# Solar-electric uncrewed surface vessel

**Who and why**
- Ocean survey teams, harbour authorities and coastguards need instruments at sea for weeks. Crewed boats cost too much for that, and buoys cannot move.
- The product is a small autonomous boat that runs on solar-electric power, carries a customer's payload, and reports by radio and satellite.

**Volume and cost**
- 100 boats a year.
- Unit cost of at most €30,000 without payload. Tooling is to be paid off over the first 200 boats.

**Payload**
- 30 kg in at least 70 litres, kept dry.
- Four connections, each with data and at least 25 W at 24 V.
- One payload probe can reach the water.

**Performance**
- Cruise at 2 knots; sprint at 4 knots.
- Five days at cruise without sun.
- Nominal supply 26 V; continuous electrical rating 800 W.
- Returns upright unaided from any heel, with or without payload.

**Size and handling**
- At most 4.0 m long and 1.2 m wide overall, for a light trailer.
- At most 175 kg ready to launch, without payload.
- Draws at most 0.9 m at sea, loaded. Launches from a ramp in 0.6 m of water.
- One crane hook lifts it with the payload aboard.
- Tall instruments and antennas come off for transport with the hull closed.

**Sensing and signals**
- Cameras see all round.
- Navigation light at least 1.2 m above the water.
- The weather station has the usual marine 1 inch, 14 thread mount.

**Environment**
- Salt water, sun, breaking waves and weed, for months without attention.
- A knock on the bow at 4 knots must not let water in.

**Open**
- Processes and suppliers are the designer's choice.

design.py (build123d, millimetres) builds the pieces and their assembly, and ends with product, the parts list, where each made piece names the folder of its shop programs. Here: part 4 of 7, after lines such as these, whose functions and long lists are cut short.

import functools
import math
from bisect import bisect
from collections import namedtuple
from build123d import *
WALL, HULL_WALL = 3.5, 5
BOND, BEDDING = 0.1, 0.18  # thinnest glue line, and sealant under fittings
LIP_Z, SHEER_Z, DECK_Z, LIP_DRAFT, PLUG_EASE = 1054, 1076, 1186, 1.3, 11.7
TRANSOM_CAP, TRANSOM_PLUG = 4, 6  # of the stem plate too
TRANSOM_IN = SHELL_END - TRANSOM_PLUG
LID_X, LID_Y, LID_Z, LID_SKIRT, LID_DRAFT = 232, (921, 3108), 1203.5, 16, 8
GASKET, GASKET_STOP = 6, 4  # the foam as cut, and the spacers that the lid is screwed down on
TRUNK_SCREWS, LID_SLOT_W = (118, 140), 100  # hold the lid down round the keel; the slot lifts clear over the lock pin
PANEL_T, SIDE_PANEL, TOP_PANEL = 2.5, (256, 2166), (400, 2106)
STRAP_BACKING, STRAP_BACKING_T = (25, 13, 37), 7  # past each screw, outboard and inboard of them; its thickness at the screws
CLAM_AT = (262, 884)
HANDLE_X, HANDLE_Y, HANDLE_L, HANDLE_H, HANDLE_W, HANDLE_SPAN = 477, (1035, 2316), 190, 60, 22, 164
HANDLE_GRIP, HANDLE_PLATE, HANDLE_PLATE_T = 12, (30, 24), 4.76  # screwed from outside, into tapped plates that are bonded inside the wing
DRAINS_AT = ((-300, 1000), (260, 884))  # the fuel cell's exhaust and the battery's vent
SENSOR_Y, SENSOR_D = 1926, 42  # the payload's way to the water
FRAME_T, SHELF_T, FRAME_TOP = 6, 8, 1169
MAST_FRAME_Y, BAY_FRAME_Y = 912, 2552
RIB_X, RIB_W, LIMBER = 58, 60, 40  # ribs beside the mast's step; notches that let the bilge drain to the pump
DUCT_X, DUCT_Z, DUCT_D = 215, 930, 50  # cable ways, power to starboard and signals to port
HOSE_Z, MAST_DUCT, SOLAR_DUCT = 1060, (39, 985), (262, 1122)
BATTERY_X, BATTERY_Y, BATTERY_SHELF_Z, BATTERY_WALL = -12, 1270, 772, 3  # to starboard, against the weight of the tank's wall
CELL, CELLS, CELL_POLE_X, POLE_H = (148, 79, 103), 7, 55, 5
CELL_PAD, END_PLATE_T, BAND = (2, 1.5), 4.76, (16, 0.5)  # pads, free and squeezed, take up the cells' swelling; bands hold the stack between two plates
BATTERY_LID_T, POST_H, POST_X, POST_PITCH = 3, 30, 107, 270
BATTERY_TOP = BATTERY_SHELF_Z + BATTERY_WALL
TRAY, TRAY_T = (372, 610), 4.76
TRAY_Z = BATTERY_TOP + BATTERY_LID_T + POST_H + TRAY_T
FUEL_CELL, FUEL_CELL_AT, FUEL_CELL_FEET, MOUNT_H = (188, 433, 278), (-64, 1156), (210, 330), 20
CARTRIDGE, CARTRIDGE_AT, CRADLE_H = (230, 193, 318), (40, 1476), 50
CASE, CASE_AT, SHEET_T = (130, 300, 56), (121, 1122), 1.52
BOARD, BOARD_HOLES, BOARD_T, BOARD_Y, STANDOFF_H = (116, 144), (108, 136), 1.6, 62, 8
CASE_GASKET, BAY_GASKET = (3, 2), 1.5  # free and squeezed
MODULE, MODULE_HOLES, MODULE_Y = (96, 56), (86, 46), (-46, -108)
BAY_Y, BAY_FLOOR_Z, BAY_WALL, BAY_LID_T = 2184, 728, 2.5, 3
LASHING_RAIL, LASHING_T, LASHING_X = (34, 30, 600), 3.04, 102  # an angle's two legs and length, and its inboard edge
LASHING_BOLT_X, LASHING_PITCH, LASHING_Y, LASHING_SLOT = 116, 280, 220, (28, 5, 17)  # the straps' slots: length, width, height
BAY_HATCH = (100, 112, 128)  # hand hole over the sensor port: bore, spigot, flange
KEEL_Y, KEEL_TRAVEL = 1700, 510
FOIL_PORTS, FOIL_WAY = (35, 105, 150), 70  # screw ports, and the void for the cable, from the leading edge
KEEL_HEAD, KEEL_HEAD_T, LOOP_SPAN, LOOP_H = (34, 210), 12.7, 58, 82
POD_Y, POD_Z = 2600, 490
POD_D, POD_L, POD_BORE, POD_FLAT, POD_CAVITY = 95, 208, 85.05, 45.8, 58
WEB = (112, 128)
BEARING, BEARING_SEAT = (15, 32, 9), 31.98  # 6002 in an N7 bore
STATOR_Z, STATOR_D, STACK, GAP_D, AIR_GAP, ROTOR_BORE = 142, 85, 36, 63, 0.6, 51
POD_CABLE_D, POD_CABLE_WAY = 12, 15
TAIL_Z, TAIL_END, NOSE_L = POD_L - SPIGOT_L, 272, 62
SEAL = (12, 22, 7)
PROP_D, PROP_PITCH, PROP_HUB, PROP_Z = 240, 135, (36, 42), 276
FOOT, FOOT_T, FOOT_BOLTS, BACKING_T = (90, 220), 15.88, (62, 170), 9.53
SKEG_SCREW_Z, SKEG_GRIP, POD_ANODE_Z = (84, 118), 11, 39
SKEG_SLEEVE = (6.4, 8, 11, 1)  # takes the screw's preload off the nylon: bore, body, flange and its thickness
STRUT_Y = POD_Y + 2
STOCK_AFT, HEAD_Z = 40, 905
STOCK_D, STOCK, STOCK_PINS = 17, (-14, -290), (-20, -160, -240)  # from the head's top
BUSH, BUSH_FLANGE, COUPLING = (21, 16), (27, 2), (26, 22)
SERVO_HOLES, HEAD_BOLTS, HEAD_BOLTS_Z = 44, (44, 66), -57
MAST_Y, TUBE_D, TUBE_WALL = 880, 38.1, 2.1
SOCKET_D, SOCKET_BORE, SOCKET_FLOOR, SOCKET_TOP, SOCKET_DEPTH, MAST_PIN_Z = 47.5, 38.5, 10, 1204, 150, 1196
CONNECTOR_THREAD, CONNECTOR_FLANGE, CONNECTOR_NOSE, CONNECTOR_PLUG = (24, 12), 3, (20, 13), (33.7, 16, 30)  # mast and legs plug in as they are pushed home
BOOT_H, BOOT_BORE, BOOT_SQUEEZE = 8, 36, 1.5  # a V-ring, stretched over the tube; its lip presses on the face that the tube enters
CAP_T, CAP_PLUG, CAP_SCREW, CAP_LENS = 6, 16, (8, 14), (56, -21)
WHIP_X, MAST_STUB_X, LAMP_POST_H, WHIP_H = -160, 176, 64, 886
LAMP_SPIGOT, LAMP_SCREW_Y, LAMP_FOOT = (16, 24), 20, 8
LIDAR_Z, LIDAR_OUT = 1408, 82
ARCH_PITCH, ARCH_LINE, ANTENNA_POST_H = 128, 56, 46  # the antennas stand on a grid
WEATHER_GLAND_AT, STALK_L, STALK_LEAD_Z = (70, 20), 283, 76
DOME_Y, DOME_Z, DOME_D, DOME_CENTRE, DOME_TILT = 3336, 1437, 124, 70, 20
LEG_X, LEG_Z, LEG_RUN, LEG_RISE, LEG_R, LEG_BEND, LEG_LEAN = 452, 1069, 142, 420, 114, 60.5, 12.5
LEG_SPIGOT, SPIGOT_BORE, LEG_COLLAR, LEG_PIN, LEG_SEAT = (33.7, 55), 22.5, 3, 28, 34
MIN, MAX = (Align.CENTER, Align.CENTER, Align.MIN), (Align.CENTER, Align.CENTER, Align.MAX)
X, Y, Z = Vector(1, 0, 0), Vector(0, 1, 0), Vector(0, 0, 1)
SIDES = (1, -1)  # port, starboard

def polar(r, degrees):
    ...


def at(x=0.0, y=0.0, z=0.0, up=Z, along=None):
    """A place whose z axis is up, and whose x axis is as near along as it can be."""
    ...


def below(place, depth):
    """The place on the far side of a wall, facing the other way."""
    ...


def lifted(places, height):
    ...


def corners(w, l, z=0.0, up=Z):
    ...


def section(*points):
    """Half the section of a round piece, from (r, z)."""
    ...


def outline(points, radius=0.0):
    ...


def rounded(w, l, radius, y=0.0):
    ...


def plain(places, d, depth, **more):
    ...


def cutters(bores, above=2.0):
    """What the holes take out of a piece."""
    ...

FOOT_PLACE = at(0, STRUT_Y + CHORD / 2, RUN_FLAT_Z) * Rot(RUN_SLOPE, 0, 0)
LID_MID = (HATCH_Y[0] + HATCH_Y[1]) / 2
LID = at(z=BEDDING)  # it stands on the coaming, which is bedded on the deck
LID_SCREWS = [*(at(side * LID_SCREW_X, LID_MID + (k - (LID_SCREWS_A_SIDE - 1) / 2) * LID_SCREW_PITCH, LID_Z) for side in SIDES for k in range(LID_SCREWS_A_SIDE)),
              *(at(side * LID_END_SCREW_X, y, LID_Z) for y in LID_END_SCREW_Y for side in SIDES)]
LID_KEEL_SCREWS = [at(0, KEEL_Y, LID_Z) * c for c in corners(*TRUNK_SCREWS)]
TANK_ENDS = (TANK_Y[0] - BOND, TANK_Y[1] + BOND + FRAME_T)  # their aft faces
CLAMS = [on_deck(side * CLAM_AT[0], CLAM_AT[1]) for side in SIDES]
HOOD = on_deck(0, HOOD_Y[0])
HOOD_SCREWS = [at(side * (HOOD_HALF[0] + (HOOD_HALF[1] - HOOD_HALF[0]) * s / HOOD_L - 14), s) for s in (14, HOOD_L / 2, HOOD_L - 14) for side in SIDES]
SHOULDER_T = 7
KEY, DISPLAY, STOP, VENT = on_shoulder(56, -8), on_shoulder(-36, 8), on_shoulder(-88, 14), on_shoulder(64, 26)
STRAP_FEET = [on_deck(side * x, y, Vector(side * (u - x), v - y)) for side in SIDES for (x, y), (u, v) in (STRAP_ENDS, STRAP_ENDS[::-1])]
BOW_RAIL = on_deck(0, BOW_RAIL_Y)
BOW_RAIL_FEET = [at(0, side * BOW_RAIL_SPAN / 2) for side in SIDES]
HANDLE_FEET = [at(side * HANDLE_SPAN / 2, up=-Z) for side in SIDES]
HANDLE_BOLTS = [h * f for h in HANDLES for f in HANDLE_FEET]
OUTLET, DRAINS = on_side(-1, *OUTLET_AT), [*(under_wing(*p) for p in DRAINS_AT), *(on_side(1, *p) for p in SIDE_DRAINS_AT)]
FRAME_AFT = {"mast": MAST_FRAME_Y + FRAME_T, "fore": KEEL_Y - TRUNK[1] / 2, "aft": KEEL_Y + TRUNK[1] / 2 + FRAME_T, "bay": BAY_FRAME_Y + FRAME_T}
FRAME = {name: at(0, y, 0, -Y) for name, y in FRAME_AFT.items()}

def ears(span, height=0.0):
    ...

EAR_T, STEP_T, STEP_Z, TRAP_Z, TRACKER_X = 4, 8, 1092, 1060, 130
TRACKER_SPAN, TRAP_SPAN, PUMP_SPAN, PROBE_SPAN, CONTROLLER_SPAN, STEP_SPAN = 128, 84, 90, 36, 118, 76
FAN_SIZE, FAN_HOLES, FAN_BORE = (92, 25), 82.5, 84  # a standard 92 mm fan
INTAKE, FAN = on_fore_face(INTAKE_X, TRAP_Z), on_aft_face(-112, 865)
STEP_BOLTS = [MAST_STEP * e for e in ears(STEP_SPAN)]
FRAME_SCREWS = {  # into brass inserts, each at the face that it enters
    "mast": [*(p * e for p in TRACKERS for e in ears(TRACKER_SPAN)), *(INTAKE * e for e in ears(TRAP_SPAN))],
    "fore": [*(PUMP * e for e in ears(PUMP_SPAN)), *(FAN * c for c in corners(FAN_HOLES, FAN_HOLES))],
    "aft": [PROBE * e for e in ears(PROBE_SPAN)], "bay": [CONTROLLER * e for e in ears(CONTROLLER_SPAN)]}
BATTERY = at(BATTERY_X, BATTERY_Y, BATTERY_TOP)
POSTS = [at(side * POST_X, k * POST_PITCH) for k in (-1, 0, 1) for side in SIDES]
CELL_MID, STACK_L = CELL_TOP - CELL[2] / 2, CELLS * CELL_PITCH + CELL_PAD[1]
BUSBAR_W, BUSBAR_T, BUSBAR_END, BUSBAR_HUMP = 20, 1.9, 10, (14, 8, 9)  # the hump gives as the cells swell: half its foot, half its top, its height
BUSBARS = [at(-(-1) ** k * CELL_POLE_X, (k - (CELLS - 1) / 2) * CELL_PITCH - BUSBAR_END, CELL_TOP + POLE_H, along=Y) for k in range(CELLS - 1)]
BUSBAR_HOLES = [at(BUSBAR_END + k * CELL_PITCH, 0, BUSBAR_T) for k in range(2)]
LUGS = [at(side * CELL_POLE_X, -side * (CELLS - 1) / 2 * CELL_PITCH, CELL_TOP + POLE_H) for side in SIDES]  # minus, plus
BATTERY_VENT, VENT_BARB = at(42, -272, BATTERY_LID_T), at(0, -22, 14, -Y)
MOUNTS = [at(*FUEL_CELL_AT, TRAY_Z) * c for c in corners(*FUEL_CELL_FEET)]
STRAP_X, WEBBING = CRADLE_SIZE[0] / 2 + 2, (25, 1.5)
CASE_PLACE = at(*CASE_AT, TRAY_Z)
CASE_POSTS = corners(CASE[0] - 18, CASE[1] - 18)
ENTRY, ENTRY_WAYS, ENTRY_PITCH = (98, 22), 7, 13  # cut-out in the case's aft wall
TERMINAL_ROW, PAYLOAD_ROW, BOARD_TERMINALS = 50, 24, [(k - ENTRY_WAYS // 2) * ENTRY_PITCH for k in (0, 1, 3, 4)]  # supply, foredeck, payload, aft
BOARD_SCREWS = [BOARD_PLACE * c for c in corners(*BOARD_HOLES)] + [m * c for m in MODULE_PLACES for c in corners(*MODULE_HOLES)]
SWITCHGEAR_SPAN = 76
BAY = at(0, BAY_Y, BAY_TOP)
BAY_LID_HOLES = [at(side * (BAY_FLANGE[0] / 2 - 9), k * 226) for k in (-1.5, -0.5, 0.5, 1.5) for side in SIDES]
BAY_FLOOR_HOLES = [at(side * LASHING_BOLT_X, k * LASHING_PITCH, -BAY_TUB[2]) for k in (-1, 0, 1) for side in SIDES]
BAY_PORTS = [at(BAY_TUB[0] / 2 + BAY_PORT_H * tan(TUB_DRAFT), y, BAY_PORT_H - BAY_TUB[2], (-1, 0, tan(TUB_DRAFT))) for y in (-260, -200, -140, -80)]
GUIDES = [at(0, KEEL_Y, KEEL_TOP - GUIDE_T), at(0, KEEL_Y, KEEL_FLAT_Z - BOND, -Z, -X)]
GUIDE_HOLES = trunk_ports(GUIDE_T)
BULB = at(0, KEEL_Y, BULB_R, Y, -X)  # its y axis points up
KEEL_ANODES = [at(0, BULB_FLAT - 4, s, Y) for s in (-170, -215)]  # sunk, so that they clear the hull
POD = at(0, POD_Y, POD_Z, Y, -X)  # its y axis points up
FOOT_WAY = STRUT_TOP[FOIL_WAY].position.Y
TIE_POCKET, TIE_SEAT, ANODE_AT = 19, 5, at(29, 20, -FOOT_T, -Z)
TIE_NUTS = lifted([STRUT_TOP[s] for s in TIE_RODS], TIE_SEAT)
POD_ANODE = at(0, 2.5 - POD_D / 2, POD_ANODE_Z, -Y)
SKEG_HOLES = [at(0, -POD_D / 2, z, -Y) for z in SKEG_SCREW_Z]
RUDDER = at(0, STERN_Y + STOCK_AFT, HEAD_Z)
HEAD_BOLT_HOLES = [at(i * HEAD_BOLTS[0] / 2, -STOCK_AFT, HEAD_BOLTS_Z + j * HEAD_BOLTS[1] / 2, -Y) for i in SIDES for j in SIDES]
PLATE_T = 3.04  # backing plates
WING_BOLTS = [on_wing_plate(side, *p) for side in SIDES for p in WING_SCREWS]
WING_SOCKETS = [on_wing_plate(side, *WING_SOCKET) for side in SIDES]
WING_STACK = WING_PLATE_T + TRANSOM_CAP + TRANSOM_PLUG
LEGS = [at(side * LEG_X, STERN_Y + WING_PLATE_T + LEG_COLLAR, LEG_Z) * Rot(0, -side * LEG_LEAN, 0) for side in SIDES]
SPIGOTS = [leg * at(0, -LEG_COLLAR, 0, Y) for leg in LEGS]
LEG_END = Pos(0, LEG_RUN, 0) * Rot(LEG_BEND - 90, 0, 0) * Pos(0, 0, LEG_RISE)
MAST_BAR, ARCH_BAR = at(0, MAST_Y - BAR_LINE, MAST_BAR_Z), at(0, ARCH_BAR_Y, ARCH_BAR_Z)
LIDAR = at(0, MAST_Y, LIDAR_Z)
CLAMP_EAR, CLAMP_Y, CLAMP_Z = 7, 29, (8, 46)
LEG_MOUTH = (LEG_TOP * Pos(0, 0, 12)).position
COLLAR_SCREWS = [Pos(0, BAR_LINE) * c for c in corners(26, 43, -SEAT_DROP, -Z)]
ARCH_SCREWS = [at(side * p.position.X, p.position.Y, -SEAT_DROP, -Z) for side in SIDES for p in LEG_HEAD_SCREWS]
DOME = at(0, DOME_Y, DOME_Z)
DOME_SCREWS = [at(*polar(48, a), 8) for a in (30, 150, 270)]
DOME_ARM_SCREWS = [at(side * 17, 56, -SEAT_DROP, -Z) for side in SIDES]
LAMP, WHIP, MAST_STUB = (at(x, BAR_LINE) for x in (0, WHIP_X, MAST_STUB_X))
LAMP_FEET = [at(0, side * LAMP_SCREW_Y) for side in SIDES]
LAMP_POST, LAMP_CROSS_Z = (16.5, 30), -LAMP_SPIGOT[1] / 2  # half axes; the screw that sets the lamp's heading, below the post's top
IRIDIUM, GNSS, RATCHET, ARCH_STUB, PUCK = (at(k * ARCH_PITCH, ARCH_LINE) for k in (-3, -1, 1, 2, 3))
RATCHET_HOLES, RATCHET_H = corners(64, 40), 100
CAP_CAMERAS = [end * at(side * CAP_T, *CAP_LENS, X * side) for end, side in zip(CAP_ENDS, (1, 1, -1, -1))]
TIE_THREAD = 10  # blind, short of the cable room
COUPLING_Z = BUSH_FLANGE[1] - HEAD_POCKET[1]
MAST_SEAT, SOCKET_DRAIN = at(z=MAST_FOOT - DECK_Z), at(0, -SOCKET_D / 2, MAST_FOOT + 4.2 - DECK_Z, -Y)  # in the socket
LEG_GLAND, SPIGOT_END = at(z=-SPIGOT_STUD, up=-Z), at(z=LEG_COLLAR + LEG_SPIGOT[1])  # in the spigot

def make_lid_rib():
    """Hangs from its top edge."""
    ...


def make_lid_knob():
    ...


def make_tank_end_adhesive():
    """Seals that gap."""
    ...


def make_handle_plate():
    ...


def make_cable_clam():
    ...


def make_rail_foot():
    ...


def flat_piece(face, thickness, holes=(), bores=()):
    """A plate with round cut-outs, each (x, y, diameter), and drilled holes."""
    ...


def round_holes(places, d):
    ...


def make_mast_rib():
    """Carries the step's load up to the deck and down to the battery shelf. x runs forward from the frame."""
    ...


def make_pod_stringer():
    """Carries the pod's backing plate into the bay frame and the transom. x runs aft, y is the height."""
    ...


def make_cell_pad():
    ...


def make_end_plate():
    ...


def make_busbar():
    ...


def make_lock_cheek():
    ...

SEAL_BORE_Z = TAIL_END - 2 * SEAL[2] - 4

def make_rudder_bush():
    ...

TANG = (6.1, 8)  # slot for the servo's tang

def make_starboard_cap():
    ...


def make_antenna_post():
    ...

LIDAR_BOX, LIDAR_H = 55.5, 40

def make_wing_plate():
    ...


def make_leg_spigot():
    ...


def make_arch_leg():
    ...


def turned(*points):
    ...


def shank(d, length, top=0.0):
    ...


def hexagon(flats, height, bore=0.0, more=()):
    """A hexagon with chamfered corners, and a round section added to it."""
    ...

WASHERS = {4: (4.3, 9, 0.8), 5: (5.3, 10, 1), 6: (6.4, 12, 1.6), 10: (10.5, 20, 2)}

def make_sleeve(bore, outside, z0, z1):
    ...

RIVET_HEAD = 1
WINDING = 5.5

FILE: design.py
def make_windings():
    inner, outer = GAP_D / 2 + 1.3, STATOR_D / 2 - 2.4
    with BuildPart() as windings:
        for z, way in ((0, -1), (STACK, 1)):
            revolve(section(*[(r, z + way * h) for r, h in ((inner, 0), (outer, 0), (outer, WINDING - 1.5), (outer - 1.5, WINDING), (inner + 1.5, WINDING), (inner, WINDING - 1.5))]), Axis.Z)
        with Locations((0, 0, -WINDING), (0, 0, STACK + WINDING)):
            with PolarLocations((inner + outer) / 2, 18):
                Box(10, 1, 1.5 * WINDING, mode=Mode.SUBTRACT)
    return windings.part


def make_hall_board():
    with BuildPart() as board:
        add(make_sleeve(GAP_D + 1, STATOR_D - 8, -WINDING - 1.2, -WINDING))
        split(bisect_by=Plane.XZ, keep=Keep.BOTTOM)
    return board.part


def make_rotor():
    with BuildPart() as rotor:
        add(make_sleeve(ROTOR_BORE, GAP_D - 2 * AIR_GAP, -2, STACK + 2))
        with PolarLocations(GAP_D / 2 - AIR_GAP, 20):
            Box(6, 0.5, 200, mode=Mode.SUBTRACT)
    return rotor.part


@functools.cache
def make_shaft_seal(shaft, seat, w):
    r, h = shaft / 2, (seat - shaft) / 2
    case = [(0.93, 0), (1, 0.1), (1, 0.9), (0.93, 1), (0.76, 1), (0.72, 0.95), (0.72, 0.28)]
    lip = [(0.3, 0.28), (0.25, 0.42), (0.3, 0.56), (0.36, 0.6), (0.36, 0.88), (0.3, 0.95), (0.23, 0.95), (0, 0.72), (0.205, 0.28), (0.22, 0)]
    return turned(*[(r + a * h, b * w) for a, b in case], *[(r + a * w, b * w) for a, b in lip])


def make_penetrator():
    return hexagon(16, 10, POD_CABLE_D + 0.1, [(0, -12), (8, -12), (8, 0), (9, 0), (9, 3), (0, 3)])


def make_anode():
    return turned((3.3, 0), (14, 0), (13, 8), (10, 12), (6.5, 12), (6.5, 6), (3.3, 6))


SERVO_FLANGE, SERVO_H = (54, 5), 77


def make_servo_case():
    with BuildPart() as case:
        extrude(rounded(SERVO_FLANGE[0], SERVO_FLANGE[0], 5), amount=SERVO_FLANGE[1])
        revolve(section((0, -2), (14, -2), (14, 0), (25, 0), (25, 34), (23, 36), (23, SERVO_H - 3), (20, SERVO_H), (0, SERVO_H)), Axis.Z)
        add(cutters([*plain(corners(SERVO_HOLES, SERVO_HOLES, SERVO_FLANGE[1]), 4.5, 6), *plain([at(z=-2, up=-Z)], 10.1, 20, flat=True)]), mode=Mode.SUBTRACT)
    return case.part


def make_servo_output():
    top = COUPLING_Z + COUPLING[1]
    with BuildPart() as output:
        revolve(section((0, top + 0.5), (12.5, top + 0.5), (12.5, -2.2), (5, -2.2), (5, 17.9), (0, 17.9)), Axis.Z)
        with Locations((0, 0, top + 0.5)):
            Box(24, TANG[0] - 0.1, TANG[1] - 0.5, align=MAX)
    return output.part


# ---------------------------------------------------------------- bought: deck and hull fittings
def make_side_panel():
    with BuildPart() as panel:
        Box(*SIDE_PANEL, PANEL_T, align=MIN)
    return panel.part


def make_top_panel():
    with BuildPart() as panel:
        with BuildSketch():
            add(rounded(*TOP_PANEL, 4, LID_MID))
            add(rounded(TRUNK_SCREWS[0] + 14, KEEL_HEAD[1] + 14, 8, KEEL_Y), mode=Mode.SUBTRACT)
        extrude(amount=PANEL_T)
    return panel.part


@functools.cache
def make_handle():
    with BuildPart() as handle:
        with BuildSketch(Plane.XZ) as side:
            Polygon((-HANDLE_L / 2, 0), (HANDLE_L / 2, 0), (HANDLE_L / 2 - 20, HANDLE_H), (20 - HANDLE_L / 2, HANDLE_H), align=None)
            fillet(side.vertices().group_by(Axis.Y)[-1], 24)
            inner = HANDLE_L / 2 - 24
            add(outline([(-inner - 8, -24), (inner + 8, -24), (inner - 14, HANDLE_H - 19), (14 - inner, HANDLE_H - 19)], 10), mode=Mode.SUBTRACT)
        extrude(amount=HANDLE_W / 2, both=True)
        fillet([e for e in handle.edges() if abs(abs(e.center().Y) - HANDLE_W / 2) < 0.01 and e.center().Z > 1], 4)
        add(cutters([*plain(HANDLE_FEET, 6.6, HANDLE_GRIP), *plain([below(p, HANDLE_H) for p in HANDLE_FEET], 11, HANDLE_H - HANDLE_GRIP, flat=True)]), mode=Mode.SUBTRACT)
    return handle.part


def make_patch_antenna():
    with BuildPart() as antenna:
        extrude(rounded(110, 130, 10), amount=9)
    return antenna.part


STRAP_END_H = 7


@functools.cache
def make_strap_end():
    with BuildPart() as end:
        extrude(Pos(4, 0) * rounded(46, 30, 11), amount=STRAP_END_H)
        fillet(end.faces().sort_by(Axis.Z)[-1].edges(), 2.5)
        add(cutters(plain([at(z=STRAP_END_H)], 5.5, 8)), mode=Mode.SUBTRACT)
    return end.part


def make_strap():
    half = (STRAP_FEET[0].position - STRAP_FEET[1].position).length / 2 - 26
    with BuildPart() as strap:
        band = [(-half, 6), (18 - half, 13), (half - 18, 13), (half, 6)]
        extrude(Plane.XZ * outline([*band, *((x, z + 2.5) for x, z in band[::-1])]), amount=12, both=True)
        extrude(Plane.YZ * rounded(30, 13, 5, 14), amount=half - 16, both=True)
        with GridLocations(13, 1, 8, 1):
            with Locations((0, 0, 19.5)):
                Box(3, 40, 4, align=MIN, mode=Mode.SUBTRACT)  # ribs of the grip
    return strap.part


def make_clamshell():
    """The cowl opens aft."""
    with BuildPart() as outlet:
        with BuildSketch(Plane.XY):
            with BuildLine():
                Polyline((-28, 0), (20, 0), (20, 24), (0, 24))
                Bezier((0, 24), (-16, 24), (-28, 14), (-28, 0))
            make_face()
        revolve(axis=Axis.X, revolution_arc=180)
        extrude(Plane.XZ * outline([(-40, 0), (20, 0), (20, 17), (-5, 14), (-40, 3)]), amount=30, both=True, mode=Mode.INTERSECT)
        Cylinder(12, 20, align=MAX)
        extrude(Plane.YZ.offset(-9) * outline([(-18, 3), (18, 3), (16, 10), (-16, 10)], 2), amount=40, dir=X, mode=Mode.SUBTRACT)
        add(cutters(plain([at(z=6)], 17, 30), 0.1), mode=Mode.SUBTRACT)
    return outlet.part


def make_outlet_elbow():
    with BuildPart() as elbow:
        revolve(section((0, 46), (14, 46), (14, 18), (19, 18), (19, 0), (0, 0)), Axis.Z)
        with Locations(at(0, 0, 32, Y)):
            Cylinder(9.5, 44, align=MIN)
            Cylinder(7.5, 44, align=MIN, mode=Mode.SUBTRACT)
        add(cutters([*plain([at(up=-Z)], 24, 18, flat=True), *plain([at(up=-Z)], 17, 40, flat=True)]), mode=Mode.SUBTRACT)
    return elbow.part


def make_air_inlet():
    return turned((7.5, 3), (16, 3), (18, 0), (12, 0), (12, -20), (9.5, -20), (9.5, -45), (7.5, -45))


@functools.cache
def make_drain():
    return turned((3, 3), (8, 3), (11, 0), (6, 0), (6, -16), (4, -16), (4, -28), (3, -28))


def make_hose_barb():
    return hexagon(11, 4, 5, [(0, -4.3), (4, -4.3), (4, 18), (0, 18)])


def make_skeg_sleeve():
    bore, body, flange, t = SKEG_SLEEVE
    return turned((bore / 2, 0), (flange / 2, 0), (flange / 2, -t), (body / 2, -t), (body / 2, -SKEG_GRIP), (bore / 2, -SKEG_GRIP))


def make_boot():
    return turned((BOOT_BORE / 2, LEG_COLLAR), (TUBE_D / 2 + 1, -BOOT_SQUEEZE), (SOCKET_D / 2 - 0.5, -BOOT_SQUEEZE), (SOCKET_D / 2 - 0.5, 3), (TUBE_D / 2 + 2.5, BOOT_H), (BOOT_BORE / 2, BOOT_H))


@functools.cache
def make_tube_receptacle():
    (d, length), (nose, high) = CONNECTOR_THREAD, CONNECTOR_NOSE
    top = CONNECTOR_FLANGE + high
    with BuildPart() as receptacle:
        add(turned((0, -length), (d / 2, -length), (d / 2, 1), (nose / 2, 1), (nose / 2, top - 2), (nose / 2 - 2, top), (0, top)))
        with BuildSketch():
            RegularPolygon(13, 6, major_radius=False)
        extrude(amount=CONNECTOR_FLANGE)
        with Locations((0, nose / 2, CONNECTOR_FLANGE)):
            Box(3, 2, high - 2, align=MIN)  # the key
    return receptacle.part


@functools.cache
def make_tube_plug():
    """From its face. Flutes let water down past it."""
    (d, body, length), (nose, high) = CONNECTOR_PLUG, CONNECTOR_NOSE
    with BuildPart() as plug:
        add(turned((nose / 2 + 1.1, 0), (d / 2 - 0.5, 0), (d / 2, 0.5), (d / 2, body), (12, body), (9, length), (0, length), (0, high), (nose / 2 + 0.1, high), (nose / 2 + 0.1, 1)))
        with Locations((0, nose / 2, 0)):
            Box(3.4, 2.4, high, align=MIN, mode=Mode.SUBTRACT)
        with PolarLocations(d / 2, 4):
            Cylinder(3, body, align=MIN, mode=Mode.SUBTRACT)
    return plug.part


def make_sensor_port():
    """With its blanking plug in."""
    r = SENSOR_D / 2
    return turned((0, 3), (r - 4.5, 3), (r - 4.5, 2), (r - 4, 2), (r - 4, 3), (r + 4, 3), (r + 9, 0), (r, 0), (r, -50), (r - 4, -50), (r - 4, -58), (0, -58))


def make_lid_connector():
    with BuildPart() as connector:
        extrude(rounded(24, 36, 4), amount=18)
    return connector.part


def make_key_switch():
    with BuildPart() as switch:
        revolve(section((0, 2), (9, 2), (9, 3), (11, 3), (12.5, 0), (9.5, 0), (9.5, -30), (0, -30)), Axis.Z)
        with Locations((0, 0, 2)):
            Box(9, 2, 8, align=MAX, mode=Mode.SUBTRACT)  # the keyway
    return switch.part


def make_display():
    with BuildPart() as display:
        extrude(rounded(74, 56, 4), amount=2)
        Cylinder(6, 24, align=MAX)
    return display.part


def make_button():
    return turned((0, 3.5), (5, 3), (7.5, 1.5), (7.5, 0), (6, 0), (6, -24), (0, -24))


# ---------------------------------------------------------------- bought: equipment inside
def eared(size, span, radius=4.0, across=20):
    """A unit on a foot with two ears."""
    with BuildPart() as unit:
        extrude(rounded(*size[:2], radius), amount=size[2])
        extrude(rounded(span + 14, across, 4), amount=EAR_T)
        add(cutters(plain(ears(span, EAR_T), 4.5, EAR_T)), mode=Mode.SUBTRACT)
    return unit.part


TRACKER, CONTROLLER_SIZE, CONTACTOR, FUSE_BOX, TRAP, PUMP_SIZE = (108, 62, 30), (96, 64, 28), (54, 54, 56), (56, 60, 24), (60, 84, 56), (62, 110)
PUMP_SPOUT = at(0, 30, PUMP_SIZE[0] + 18, -Y)
TRAP_DRAIN, TRAP_OUTLET, VALVE_H = at(0, -TRAP[1] / 2 - 11, 30, -Y), at(0, TRAP[1] / 2, 30, Y), 56


def make_tracker():
    return eared(TRACKER, TRACKER_SPAN, across=TRACKER[1])


def make_motor_controller():
    with BuildPart() as controller:
        add(eared(CONTROLLER_SIZE, CONTROLLER_SPAN, across=CONTROLLER_SIZE[1]))
        with Locations((0, 0, CONTROLLER_SIZE[2])):
            with GridLocations(8, 1, 11, 1):
                Box(4, 80, 6, align=MAX, mode=Mode.SUBTRACT)  # cooling fins
    return controller.part


@functools.cache
def make_contactor():
    with BuildPart() as contactor:
        add(eared(CONTACTOR, SWITCHGEAR_SPAN, 26))
        with Locations(*ears(28, CONTACTOR[2])):
            Cylinder(4, 10, align=MIN)
    return contactor.part


def make_fuse_box():
    return eared(FUSE_BOX, SWITCHGEAR_SPAN)


def make_water_trap():
    with BuildPart() as trap:
        add(eared(TRAP, TRAP_SPAN, 14))
        add(cutters(plain([TRAP_OUTLET], 12, 12, flat=True)), mode=Mode.SUBTRACT)
        with Locations((0, 0, TRAP[2])):
            Cylinder(9.5, 16, align=MIN)
        with Locations(TRAP_DRAIN):
            Cylinder(4, 12, align=MAX)
    return trap.part


def make_vent_valve():
    with BuildPart() as valve:
        add(hexagon(24, 20, more=[(0, -10), (6, -10), (6, 1), (8, 1), (8, 22), (14, 22), (14, VALVE_H), (0, VALVE_H)]))
        add(cutters([*plain([at(z=-10, up=-Z)], 8, 24, flat=True), *plain([at(0, 12, 10, Y)], 8, 12, flat=True)]), mode=Mode.SUBTRACT)
    return valve.part


def make_fan():
    size, high = FAN_SIZE
    with BuildPart() as fan:
        extrude(rounded(size, size, 4), amount=EAR_T)
        Cylinder(size / 2 - 1, high, align=MIN)
        add(cutters([*plain(corners(FAN_HOLES, FAN_HOLES, EAR_T), 4.5, EAR_T), *plain([at(z=high)], FAN_BORE + 2, high)]), mode=Mode.SUBTRACT)
        Cylinder(18, high, align=MIN)
        with Locations((0, 0, high - 1)):
            with PolarLocations(0, 6, angular_range=180):
                Box(size - 4, 2, 2)  # the guard
    return fan.part


def make_relief_valve():
    with BuildPart() as valve:
        add(turned((0, 22), (8, 22), (10, 20), (10, 0), (6, 0), (6, -12), (0, -12)))
        with Locations(VENT_BARB):
            Cylinder(4, 14, align=MAX)
    return valve.part


def make_band():
    size = (CELL[0], STACK_L + 2 * END_PLATE_T)
    with BuildPart() as band:
        with BuildSketch():
            RectangleRounded(*(s + 2 * BAND[1] for s in size), BAND[1])
            Rectangle(*size, mode=Mode.SUBTRACT)
        extrude(amount=BAND[0] / 2, both=True)
    return band.part


def make_bilge_pump():
    d, h = PUMP_SIZE
    with BuildPart() as pump:
        add(eared((40, 50, 10), PUMP_SPAN))
        with Locations(at(0, 0, d / 2 + 6, -Y)):
            add(turned((0, -h / 2), (d / 2, -h / 2), (d / 2, 0), (d / 2 - 3, 6), (d / 2 - 3, h / 2), (0, h / 2)))
        with Locations(PUMP_SPOUT):
            Cylinder(9.5, 50, align=MIN)
            with Locations((0, -10, 0)):
                Box(16, 20, 19, align=MIN)
    return pump.part


def make_leak_probe():
    return eared((16, 60, 12), PROBE_SPAN, across=14)


CELL_POLES = [at(side * CELL_POLE_X, 0, CELL[2] + POLE_H) for side in SIDES]


def make_cell():
    with BuildPart() as cell:
        extrude(rounded(*CELL[:2], 3), amount=CELL[2])
        with Locations(*CELL_POLES):
            Cylinder(9, POLE_H, align=MAX)
        add(cutters(plain(CELL_POLES, 6, 10, flat=True)), mode=Mode.SUBTRACT)
    return cell.part


def populated(size, holes, chips):
    """A bought circuit board with its larger parts, each (x, y, width, length, height)."""
    with BuildPart() as board:
        add(flat_piece(rounded(*size, 3), BOARD_T, holes))
        for x, y, *box in chips:
            with Locations((x, y, BOARD_T)):
                Box(*box, align=MIN)
    return board.part


def make_battery_manager():
    return populated((60, 200), [], [(0, 40, 54, 90, 8), (0, -60, 24, 8, 7), (0, -30, 12, 12, 2)])


PORT_ROW, PORT_H = (90, 18), 8  # the sockets on each module


def make_computer_module():
    return populated(MODULE, round_holes(corners(*MODULE_HOLES), 3.2), [(0, 0, *PORT_ROW, PORT_H), (-14, 18, 40, 16, 6), (14, -18, 40, 16, 4)])


def make_radio_module():
    return populated(MODULE, round_holes(corners(*MODULE_HOLES), 3.2), [(0, 0, *PORT_ROW, PORT_H), (-18, 18, 30, 16, 5), (16, -18, 36, 16, 5)])


def make_lug():
    with BuildPart() as lug:
        add(flat_piece(rounded(12, 26, 5, 6), BUSBAR_T, [(0, 0, 6.5)]))
        with Locations(at(0, 9, 4.5, Y)):
            Cylinder(4.5, 12, align=MIN)
    return lug.part


def make_battery_pole():
    return turned((0, -8), (5.9, -8), (5.9, 0), (11, 0), (11, 14), (0, 14))


FUEL_CELL_EXHAUST = at(-FUEL_CELL[0] / 2 - 10, DRAINS_AT[0][1] - FUEL_CELL_AT[1], FUEL_CELL[2] - 20, -X)


def make_fuel_cell():
    with BuildPart() as cell:
        extrude(rounded(*FUEL_CELL[:2], 16), amount=FUEL_CELL[2])
        fillet(cell.faces().sort_by(Axis.Z)[-1].edges(), 12)
        with GridLocations(1, FUEL_CELL_FEET[1], 1, 2):
            Box(FUEL_CELL_FEET[0] + 18, 30, EAR_T, align=MIN)
        add(cutters(plain(corners(*FUEL_CELL_FEET, EAR_T), 6.6, EAR_T)), mode=Mode.SUBTRACT)
        with Locations((FUEL_CELL[0] / 2, 0, 190)):
            with GridLocations(1, 16, 1, 12):
                Box(6, 8, 90, mode=Mode.SUBTRACT)  # cooling grille
        with Locations(FUEL_CELL_EXHAUST):
            Cylinder(4, 11, align=MAX)
    return cell.part


def make_rubber_mount():
    return turned(*shank(6, 18), (10, 0), (10, MOUNT_H), (3, MOUNT_H), (3, MOUNT_H - 7), (0, MOUNT_H - 7))


CARTRIDGE_SHOULDER = CARTRIDGE[2] - 34


def make_cartridge():
    with BuildPart() as can:
        extrude(rounded(*CARTRIDGE[:2], 24), amount=CARTRIDGE_SHOULDER)
        fillet(can.faces().sort_by(Axis.Z)[-1].edges(), 20)
        extrude(rounded(CARTRIDGE[0] - 50, CARTRIDGE[1] - 40, 20), amount=6, mode=Mode.SUBTRACT)
        with Locations((0, -50, CARTRIDGE_SHOULDER)):
            Cylinder(24, CARTRIDGE[2] - CARTRIDGE_SHOULDER - 10, align=MIN)
    return can.part


def make_cartridge_strap():
    low, top, side = -TRAY_T, SHEET_T + CARTRIDGE_SHOULDER, CARTRIDGE[0] / 2
    half = [(STRAP_X, low), (STRAP_X, CRADLE_H + 4), (side, CRADLE_H + 50), (side, top)]
    with BuildPart() as strap:
        with BuildSketch(Plane.XZ):
            room = outline([*half, *((-x, z) for x, z in half[::-1])])
            room = room.fillet_2d(20, room.vertices().group_by(Axis.Y)[-1])
            offset(room, WEBBING[1])
            add(room, mode=Mode.SUBTRACT)
        extrude(amount=WEBBING[0] / 2, both=True)
    return strap.part


def make_payload_strap():
    """With the bay empty, it is drawn tight through both rails' slots and over their edges."""
    low, top = LASHING_SLOT[2] + LASHING_SLOT[1] / 2, LASHING_RAIL[1]
    with BuildPart() as strap:
        with BuildSketch(Plane.XZ):
            with Locations((0, (low + top) / 2)):
                RectangleRounded(2 * (LASHING_X + LASHING_RAIL[0] + WEBBING[1]), top - low + 2 * WEBBING[1], WEBBING[1])
                Rectangle(2 * (LASHING_X + LASHING_RAIL[0]), top - low, mode=Mode.SUBTRACT)
        extrude(amount=WEBBING[0] / 2, both=True)
    return strap.part


def make_hatch_ring():
    bore, spigot, flange = (d / 2 for d in BAY_HATCH)
    return turned((bore, 3), (flange - 1, 3), (flange, 0), (spigot, 0), (spigot, -12), (bore, -12))


def make_hatch_cover():
    r = BAY_HATCH[0] / 2
    with BuildPart() as cover:
        add(turned((0, -10), (r, -10), (r, 3), (r - 6, 3), (r - 8, -7), (0, -7)))
        with Locations((0, 0, -7)):
            Box(2 * r - 10, 8, 10, align=MIN)  # the grip
    return cover.part


def make_floor_insert():
    return turned((3, 0), (3.5, 0), (3.5, -SHELF_T), (6, -SHELF_T), (6, -SHELF_T - 1), (3, -SHELF_T - 1))


@functools.cache
def make_buckle():
    with BuildPart() as buckle:
        extrude(rounded(44, WEBBING[0] + 8, 3), amount=10)
    return buckle.part


ENTRIES = [at((k - (ENTRY_WAYS - 1) / 2) * ENTRY_PITCH, 0, 5) for k in range(ENTRY_WAYS)]


def make_cable_entry():
    with BuildPart() as entry:
        extrude(rounded(ENTRY[0] + 8, ENTRY[1] + 8, 6), amount=4)
        extrude(rounded(*ENTRY, 4), amount=-4)
        add(cutters(plain(ENTRIES, 11, 10)), mode=Mode.SUBTRACT)
    return entry.part


@functools.cache
def make_socket():
    """M12 socket in an M16 x 1.5 panel hole."""
    with BuildPart() as socket:
        add(hexagon(19, 4, more=[(0, -14), (8, -14), (8, 1), (7.5, 1), (7.5, 12), (0, 12)]))
        add(cutters(plain([at(z=12)], 12, 9, flat=True)), mode=Mode.SUBTRACT)
    return socket.part


def make_plug():
    return turned((0, -8), (6, -8), (6, 0), (7.5, 0), (7.5, 8), (6.5, 8), (6.5, 22), (4, 30), (0, 30))


# ---------------------------------------------------------------- bought: instruments
STUD = 14  # M12 x 1, into a rivet nut in the crossbar


def antenna(post, *points):
    """An instrument whose stud runs down through a post of that height."""
    return turned((0, -post - STUD), (6, -post - STUD), (6, 0), *points)


LAMP_CROSS = at(LAMP_SPIGOT[0] / 2, 0, LAMP_CROSS_Z, X)


def make_lamp_base():
    r, length = LAMP_SPIGOT[0] / 2, LAMP_SPIGOT[1]
    with BuildPart() as base:
        add(turned((0, -length), (r - 1, -length), (r, 1 - length), (r, 0), (28, 0), (33, 4), (33, 19), (0, 19)))
        add(lamp_screens())
        add(cutters(plain([LAMP_CROSS], 4, 10, flat=True)), mode=Mode.SUBTRACT)
    return base.part


def lamp_screens():
    """They part the lamp's three sectors."""
    return [Rot(0, 0, a) * Pos(0, -28, 19) * Solid.make_box(5, 6.5, 13, Plane((-2.5, -3.5, 0))) for a in (0, 112.5, -112.5)]


def make_lamp_lens():
    with BuildPart() as lens:
        add(turned((0, 19), (31, 19), (30, 32), (0, 32)))
        add(lamp_screens(), mode=Mode.SUBTRACT)
    return lens.part


def make_lamp_top():
    return turned((0, 32), (30, 32), (29, 35), (22, 36), (0, 37))


def make_whip_base():
    with BuildPart() as base:
        add(antenna(0, (22, 0), (22, 20), (19, 27), (0, 27)))
        extrude(Pos(0, 0, 10) * rounded(68, 20, 9), amount=9)
        with Locations(*ears(56, 19)):
            Cylinder(4, 3, align=MIN)  # screw heads
    return base.part


def make_whip():
    with BuildPart() as whip:
        add(turned((0, 27), (18, 27), (18, 37), (14, 46), (9.5, 49), (9.5, 74), (5.5, 112), (5.5, 126), (2, 128), (1.2, WHIP_H - 8), (2.5, WHIP_H - 6), (2.5, WHIP_H), (0, WHIP_H)))
        with Locations(at(0, 0, 112, -X)):
            Cylinder(3.5, 16, align=MIN)  # the rod's clamping screw
    return whip.part


@functools.cache
def make_stub_antenna():
    with BuildPart() as stub:
        add(antenna(0, (23, 0), (23, 12), (20, 15), (15.5, 48), (12, 51), (0, 51)))
        with Locations((0, 0, 20)):
            with PolarLocations(21, 8):
                Cylinder(3.5, 34, rotation=(0, -7, 0), align=MIN, mode=Mode.SUBTRACT)  # flutes
    return stub.part


def make_puck_antenna():
    return antenna(0, (22, 0), (22, 22), (18, 28), (0, 31))


def make_iridium_antenna():
    return antenna(ANTENNA_POST_H, (22, 0), (22, 12), (19, 110), (16, 119), (9, 123), (0, 124))


def make_gnss_antenna():
    return antenna(ANTENNA_POST_H, (33, 0), (33, 13), (29, 19), (18, 22), (0, 23))


def make_ratchet_mount():
    """Four-way marine mount with a 1 inch, 14 thread."""
    with BuildPart() as mount:
        extrude(rounded(84, 58, 8), amount=7)
        extrude(rounded(34, 30, 4), amount=26)
        with Locations(at(0, 0, 32, Y)):
            Cylinder(21, 34)
        with Locations(at(-6, 0, 72, X)):
            Cylinder(23, 50)
        extrude(Pos(0, 0, 40) * rounded(26, 26, 4), amount=RATCHET_H - 40)
        with Locations(at(-31, 0, 74, -X)):
            Cylinder(13, 13, align=MIN)
        extrude(Plane.XZ * outline([(-44, 74), (-34, 70), (-50, 16), (-57, 18)], 2), amount=8, both=True)  # the lever
        with Locations((0, 0, RATCHET_H)):
            Cylinder(12.7, 20, align=MIN)
        add(cutters(plain(lifted(RATCHET_HOLES, 7), 4.5, 7)), mode=Mode.SUBTRACT)
    return mount.part


def make_stalk():
    with BuildPart() as stalk:
        add(turned((12.7, 0), (15, 0), (15, 40), (11, 60), (11, STALK_L - 36), (14, STALK_L - 32), (15.5, STALK_L), (12.7, STALK_L), (12.7, STALK_L + 18), (8, STALK_L + 18), (8, 22), (12.7, 22)))
        extrude(at(0, 0, STALK_LEAD_Z, -Y) * rounded(7, 18, 3), amount=20, mode=Mode.SUBTRACT)  # the lead's way out
    return stalk.part


def make_lead_seal():
    return hexagon(15, 4, 5, [(0, -6), (6, -6), (6, 1), (0, 1)])


def make_weather_station():
    with BuildPart() as station:
        add(turned((12.7, 0), (16, 0), (16, 20), (22, 24), (22, 38), (32, 42), (36, 46), (36, 74), (32, 78), (14, 78), (14, 87), (32, 87), (36, 91), (35, 122), (30, 130), (16, 134), (0, 134), (0, 20), (12.7, 20)))
        with PolarLocations(29, 8):
            with Locations((0, 0, 77)):
                Cylinder(2.5, 11, align=MIN)  # posts across the wind channel
    return station.part


LIDAR_FEET = corners(43, 43, 0, -Z)


def make_lidar():
    with BuildPart() as lidar:
        extrude(rounded(LIDAR_BOX, LIDAR_BOX, 5), amount=28)
        revolve(section((0, 28), (22, 28), (22, 36), (20.5, 38), (20.5, 52), (18, 55), (0, 55)), Axis.Z)
        add(cutters(plain(LIDAR_FEET, 3, 8, flat=True)), mode=Mode.SUBTRACT)
    return lidar.part


@functools.cache
def make_cap_camera():
    return turned((0, -1.2), (3.5, -1.2), (4, -0.3), (6, -0.3), (6, -CAP_T - CAP_PLUG), (0, -CAP_T - CAP_PLUG))


DOME_FEET = [p * Pos(0, 0, -8) for p in DOME_SCREWS]


def make_dome_base():
    r = DOME_D / 2
    with BuildPart() as base:
        add(turned((0, 0), (r, 0), (r, -44), (r - 4, -52), (50, -57), (47, -DOME_CENTRE + 8), (40, -DOME_CENTRE + 8), (40, -24), (6.05, -24), (6.05, -8), (0, -8)))
        add(cutters([*plain(DOME_FEET, 4, 10, flat=True), *plain([at(0, -r, -7, -Y)], 9, 3, flat=True)]), mode=Mode.SUBTRACT)
        with Locations(at(0, 3 - r, -7, -Y)):
            Cylinder(3, 2, align=MIN)  # the cover's lock screw
        revolve(section((r - 0.8, -40), (r + 1, -40), (r + 1, -41), (r - 0.8, -41)), Axis.Z, mode=Mode.SUBTRACT)  # and its seam
    return base.part


def make_dome_glass():
    with BuildPart() as glass:
        with BuildSketch(Plane.XZ):
            with BuildLine():
                for r in (44, 42):
                    Line((r, 8), (r, 0))
                    RadiusArc((r, 0), (0, -r), r)
                Line((42, 8), (44, 8))
                Line((0, -42), (0, -44))
            make_face()
        revolve(axis=Axis.Z)
    return glass.part


def make_dome_yoke():
    """About the dome's centre."""
    top = DOME_CENTRE - 24.1
    with BuildPart() as yoke:
        add(turned((0, top + 16), (6, top + 16), (6, top), (38, top), (38, 34), (0, 34)))
        for side in SIDES:
            extrude(Plane.YZ.offset(side * 27) * rounded(26, 50, 12, 12), amount=6, dir=X * side)
        with Locations(at(up=X)):
            Cylinder(4.05, 80, mode=Mode.SUBTRACT)
    return yoke.part


def make_dome_head():
    """Its lens looks along -y."""
    with BuildPart() as head:
        Sphere(31)
        Box(53.8, 80, 80, mode=Mode.INTERSECT)
        with Locations(at(up=X)):
            Cylinder(4, 65)
        with Locations(at(0, -31, 0, -Y)):
            Cylinder(12, 5, align=MAX, mode=Mode.SUBTRACT)
            with Locations((0, 0, -5)):
                Cylinder(7, 3, align=MIN)
            with PolarLocations(18, 6, 30):
                Cylinder(2.5, 9, align=MAX, mode=Mode.SUBTRACT)  # windows of the infrared lamps
    return head.part


# ---------------------------------------------------------------- places of fasteners and small parts
def within(place, places):
    return [place * p for p in places]


def behind(places, depth):
    return [below(p, depth) for p in places]


WASHER_4, WASHER_5, WASHER_6 = (WASHERS[d][2] for d in (4, 5, 6))

HANDLE_PLATES, HANDLE_SCREWS = lifted(HANDLE_BOLTS, HULL_WALL + BOND), behind(HANDLE_BOLTS, BEDDING + HANDLE_GRIP)
ELBOW = OUTLET * at(z=-HULL_WALL - BOND, up=-Z, along=X)
HOOD_NUTS = within(HOOD, HOOD_SCREWS)
LID_WASHERS, KEEL_WASHERS = within(LID, LID_SCREWS), within(LID, LID_KEEL_SCREWS)
LID_STOPS, KEEL_STOPS = (lifted(places, -WALL - GASKET_STOP) for places in (LID_WASHERS, KEEL_WASHERS))
STRAP_WASHERS = behind(STRAP_FEET, WALL + STRAP_BACKING_T)
RAIL_FEET = within(BOW_RAIL, BOW_RAIL_FEET)
RAIL_NUTS = behind(RAIL_FEET, WALL + PLATE_T)
SHOULDER_FITTINGS = lifted([KEY, DISPLAY, STOP, VENT], SHOULDER_T + 2)
PANEL_NUTS = behind([KEY, DISPLAY, STOP, VENT], WALL)
RIBS = [at(side * RIB_X + FRAME_T / 2, MAST_FRAME_Y, 0, -X, -Y) for side in SIDES]
STEP_WASHERS = behind(within(FRAME["mast"], STEP_BOLTS), FRAME_T)
FRAME_INSERTS = {name: within(FRAME[name], places) for name, places in FRAME_SCREWS.items()}
TRAP_WASHERS = lifted(FRAME_INSERTS["mast"][-2:], EAR_T)  # they keep the trap's screws off the tracker behind the frame
FRAME_SCREW_PLACES = {name: lifted(places, EAR_T) for name, places in FRAME_INSERTS.items()}
FRAME_SCREW_PLACES["mast"][-2:] = lifted(TRAP_WASHERS, WASHER_4)
SHELF_INSERTS, FLOOR_INSERTS = lifted(within(BATTERY, POSTS), -BATTERY_WALL), lifted(within(BAY, BAY_FLOOR_HOLES), -BAY_WALL)
BATTERY_POSTS = lifted(within(BATTERY, POSTS), BATTERY_LID_T)
BUSBAR_SCREWS = [BATTERY * bar * hole for bar in BUSBARS for hole in BUSBAR_HOLES] + lifted(within(BATTERY, LUGS), BUSBAR_T)
TRAY_SCREWS = lifted(BATTERY_POSTS, POST_H + TRAY_T)
FUEL_CELL_SCREWS = lifted(MOUNTS, MOUNT_H + EAR_T)
CASE_POST_H = CASE[2] - SHEET_T + CASE_GASKET[1]
CASE_POST_PLACES = lifted(within(CASE_PLACE, CASE_POSTS), SHEET_T)
COVER_SCREWS = lifted(CASE_POST_PLACES, CASE_POST_H + SHEET_T)
BOARD_SCREW_PLACES = lifted(within(CASE_PLACE, BOARD_SCREWS), BOARD_T)
BAY_WASHERS = lifted(within(BAY, BAY_FLOOR_HOLES), LASHING_T)
BAY_SCREWS = lifted(within(BAY, BAY_LID_HOLES), RIVET_HEAD + BAY_LID_T)
PORT_PLACES = within(BAY, BAY_PORTS)
GUIDE_SCREWS = within(GUIDES[1], GUIDE_HOLES) + within(GUIDES[0], GUIDE_HOLES[4:])
POD_BEARINGS = [POD * at(z=WEB[1] - BEARING[2]), POD * at(z=TAIL_Z)]
POD_SEALS = [POD * at(z=SEAL_BORE_Z + k * (SEAL[2] + 2)) for k in range(2)]
MOTOR = POD * at(z=STATOR_Z)
PROP_WASHER = POD * at(z=PROP_Z + PROP_HUB[1])
TIE_SEATS = within(FOOT_PLACE, TIE_NUTS)
TIE_ROD_L = [int(p.position.Z + 8.5 - (POD_Z + POD_FLAT - TIE_THREAD + 1.5)) for p in TIE_SEATS]
BACKING = FOOT_PLACE * Pos(0, 0, HULL_WALL)
POD_GLAND = BACKING * at(0, FOOT_WAY, BACKING_T)
POD_BOLT_SEALS = within(BACKING, corners(*FOOT_BOLTS, BACKING_T))
ANODES = [FOOT_PLACE * ANODE_AT, POD * POD_ANODE, *within(BULB, KEEL_ANODES)]
SKEG_SCREWS = lifted(within(POD, SKEG_HOLES), SKEG_GRIP)
STRINGERS = [at(side * (FOOT[0] / 2 + BOND + FRAME_T / 2) - FRAME_T / 2, 0, 0, X) for side in SIDES]
STOP_PIN = RUDDER * at(0, -COUPLING[0] / 2, STOCK_PINS[0], Y)
BLADE_PINS = [RUDDER * at(-11, 0, z, X) for z in STOCK_PINS[1:]]
RUDDER_BACKING = at(0, TRANSOM_IN, HEAD_Z + HEAD_BOLTS_Z, -Y)
RUDDER_BOLTS = lifted(within(RUDDER, HEAD_BOLT_HOLES), TRANSOM_CAP + TRANSOM_PLUG + PLATE_T)
SERVO_SCREWS = within(RUDDER, corners(SERVO_HOLES, SERVO_HOLES, SERVO_FLANGE[1]))
WING_WASHERS = behind(WING_BOLTS, WING_STACK)
SPIGOT_NUTS = [at(side * LEG_X, TRANSOM_IN, LEG_Z, -Y) for side in SIDES]
SERVO_PLUG = WING_SOCKETS[1] * Pos(0, 0, 12)
SOCKET = at(0, MAST_Y, DECK_Z)
RECEPTACLES = [SOCKET * MAST_SEAT, *(p * SPIGOT_END for p in SPIGOTS)]  # mast, port leg, starboard leg
TUBE_PLUGS = lifted(RECEPTACLES, CONNECTOR_FLANGE + 0.3)
VENT_VALVE = FRAME["mast"] * INTAKE * TRAP_OUTLET
CLAMP_SCREWS = [LIDAR * at(CLAMP_EAR, CLAMP_Y, z, X) for z in CLAMP_Z]
LIDAR_PLACE = LIDAR * at(0, -LIDAR_OUT, LIDAR_H - 28)
LIDAR_SCREWS = lifted(within(LIDAR_PLACE, LIDAR_FEET), LIDAR_H - 28)
BELLY_SCREWS = within(MAST_BAR, COLLAR_SCREWS) + within(ARCH_BAR, ARCH_SCREWS + DOME_ARM_SCREWS)
RATCHET_NUTS = within(ARCH_BAR * RATCHET, RATCHET_HOLES)
LAMP_NUTS, LAMP_TOP = within(MAST_BAR * LAMP, LAMP_FEET), MAST_BAR * LAMP * Pos(0, 0, LAMP_POST_H)
STALK = ARCH_BAR * RATCHET * Pos(0, 0, RATCHET_H)
DOME_MIDDLE = DOME * Pos(0, 0, -DOME_CENTRE)


# ---------------------------------------------------------------- cable ways
def spot(place, x=0.0, y=0.0, z=0.0):
    return (place * Pos(x, y, z)).position


def cable(d, finish, *points):
    """A run from point to point, with each corner rounded to three and a quarter diameters."""
    points, radius = [Vector(p) for p in points], 3.25 * d
    ways = [(b - a).normalized() for a, b in zip(points, points[1:])]
    run = [(points[0], ways[0])]
    for p, a, b in zip(points[1:], ways, ways[1:]):
        half = math.radians(a.get_angle(b)) / 2
        if half > 0.02:
            run += [(p - a * radius * math.tan(half), a), (p + (b - a).normalized() * radius * (1 / math.cos(half) - 1), (a + b).normalized()), (p + b * radius * math.tan(half), b)]
    return {"d": d, "finish": finish, "through": [["hull", [round(v, 2) for v in p], [round(v, 3) for v in way]] for p, way in (*run, (points[-1], ways[-1]))]}


def loom(d, finishes, trunk, *branches, sockets=()):
    """Cores side by side along a trunk. Each leaves it square, toward the first point of its branch; one without a branch runs to the trunk's end. sockets: where each rises from in the computer's case."""
    trunk, cores = [Vector(p) for p in trunk], []
    ways = [(b - a).normalized() for a, b in zip(trunk, trunk[1:])]
    for k, branch in enumerate(branches):
        aside = spot(at(up=ways[0]), *polar(d / 2 / math.sin(math.pi / len(branches)) + 0.05, 360 * k / len(branches)))
        line = [trunk[0] + aside]
        for p, a, b in zip(trunk[1:], ways, [*ways[1:], ways[-1]]):
            mitre = aside - a * (aside.dot(a + b) / a.dot(a + b))
            line.append(p + mitre)
            aside = mitre - b * mitre.dot(b)
        if sockets:
            y, z = sockets[k]
            line[:2] = [p + Vector(0, y - trunk[0].Y, up) for p, up in zip(line, (z - trunk[0].Z, 0))]
        if branch:
            first = Vector(branch[0])
            feet = [a + (b - a) * min(max((first - a).dot(b - a) / (b - a).dot(b - a), 0), 1) for a, b in zip(line, line[1:])]
            foot = min(feet, key=lambda p: (p - first).length)
            line = [*line[:feet.index(foot) + 1], *([foot] if len(branch) == 1 or (foot - first).length > 6.5 * d else []), *branch]
        cores.append(cable(d, finishes[k % len(finishes)], *line))
    return cores


ENTRY_Z, CASE_AFT = TRAY_Z + 32, CASE_AT[1] + CASE[1] / 2
BOARD_TOP = TRAY_Z + STANDOFF_H + BOARD_T
POWER, PAYLOAD_POWER = ((CASE_AT[1] + BOARD_Y + row, BOARD_TOP) for row in (TERMINAL_ROW, PAYLOAD_ROW))  # rows of sockets: y, z
COMPUTER, RADIO = ((CASE_AT[1] + y, BOARD_TOP + PORT_H) for y in MODULE_Y)
UNDER_TRAY, STUD_TOP = BATTERY_TOP + BATTERY_LID_T + 9, TRAY_Z + CONTACTOR[2] + 10
TRACKER_Y, CONTROLLER_Y, POD_LEAD_Y = FRAME_AFT["mast"] + 17, FRAME_AFT["bay"] + 16, STRUT_Y + FOIL_WAY
BAR_MID = -24  # cables in a crossbar, below its top


def from_case(way, turn, row=POWER):
    """From a row of sockets, out through that way of the entry frame, to a corner so far behind it."""
    x, (y, z) = CASE_AT[0] + ENTRIES[way].position.X, row
    return [(x, y, z), (x, y, ENTRY_Z), (x, CASE_AFT + turn, ENTRY_Z)]


def down_port_side(way, end, row=POWER):
    """Four looms lie side by side in the port ducts."""
    x = DUCT_X + 11 * (way - 4.5)
    return [*from_case(way, 16, row), (x, 1366, DUCT_Z), (x, end, DUCT_Z)]


def up_to_stud(bar, place):
    return [spot(bar * place, z=BAR_MID), spot(bar * place, z=-STUD)]


def to_side_camera(k):
    return [spot(CAP_CAMERAS[k], z=-CAP_T - CAP_PLUG - 14), spot(CAP_CAMERAS[k], z=-CAP_T - CAP_PLUG)]


def leg_feed(k):
    """Through the spigot and past the leg's bolt, to its receptacle."""
    side, leg = SIDES[k], LEGS[k]
    return [*down_port_side(6 - k, 2860 - 200 * k), (side * DUCT_X, TANK_ENDS[1] + 30, LEG_Z), (side * LEG_X, 2980, LEG_Z), spot(leg, y=3), spot(leg, y=19, z=7), spot(leg, y=LEG_SPIGOT[1] - CONNECTOR_THREAD[1], z=7)]


def arch_trunk(k):
    """From the leg's plug up into the crossbar."""
    leg, mouth = LEGS[k], ARCH_BAR * at(SIDES[k] * LEG_MOUTH.X, LEG_MOUTH.Y + 2)
    return [spot(TUBE_PLUGS[k + 1], z=CONNECTOR_PLUG[2]), spot(leg, y=LEG_RUN - 6, z=10), spot(leg * LEG_END), spot(mouth, z=-40), spot(mouth, z=-8)]


def solar_lead(k):
    clam, x = CLAMS[k], SIDES[k] * SOLAR_DUCT[0]
    return [spot(clam, y=LID_Y[0] + 6 - CLAM_AT[1], z=2), spot(clam, y=30, z=6), spot(clam, z=6), spot(clam, z=-44), (x, MAST_FRAME_Y - 10, SOLAR_DUCT[1]), (x, TRACKER_Y - 4, SOLAR_DUCT[1])]


if __name__ == "__main__":
    handle, panel, clam, rail_foot, strap, bush = make_handle(), make_side_panel(), make_cable_clam(), make_rail_foot(), make_strap(), make_rudder_bush()
    rib, tracker, cell, busbar, pole = make_mast_rib(), make_tracker(), make_cell(), make_busbar(), make_battery_pole()
    mount, wing_plate, spigot, leg, starboard_cap, post = make_rubber_mount(), make_wing_plate(), make_leg_spigot(), make_arch_leg(), make_starboard_cap(), make_antenna_post()
    lug, cheek, lid_rib, knob, stringer, cell_pad, end_plate = make_lug(), make_lock_cheek(), make_lid_rib(), make_lid_knob(), make_pod_stringer(), make_cell_pad(), make_end_plate()
    band, anode, handle_plate, tank_bead, boot = make_band(), make_anode(), make_handle_plate(), make_tank_end_adhesive(), make_boot()
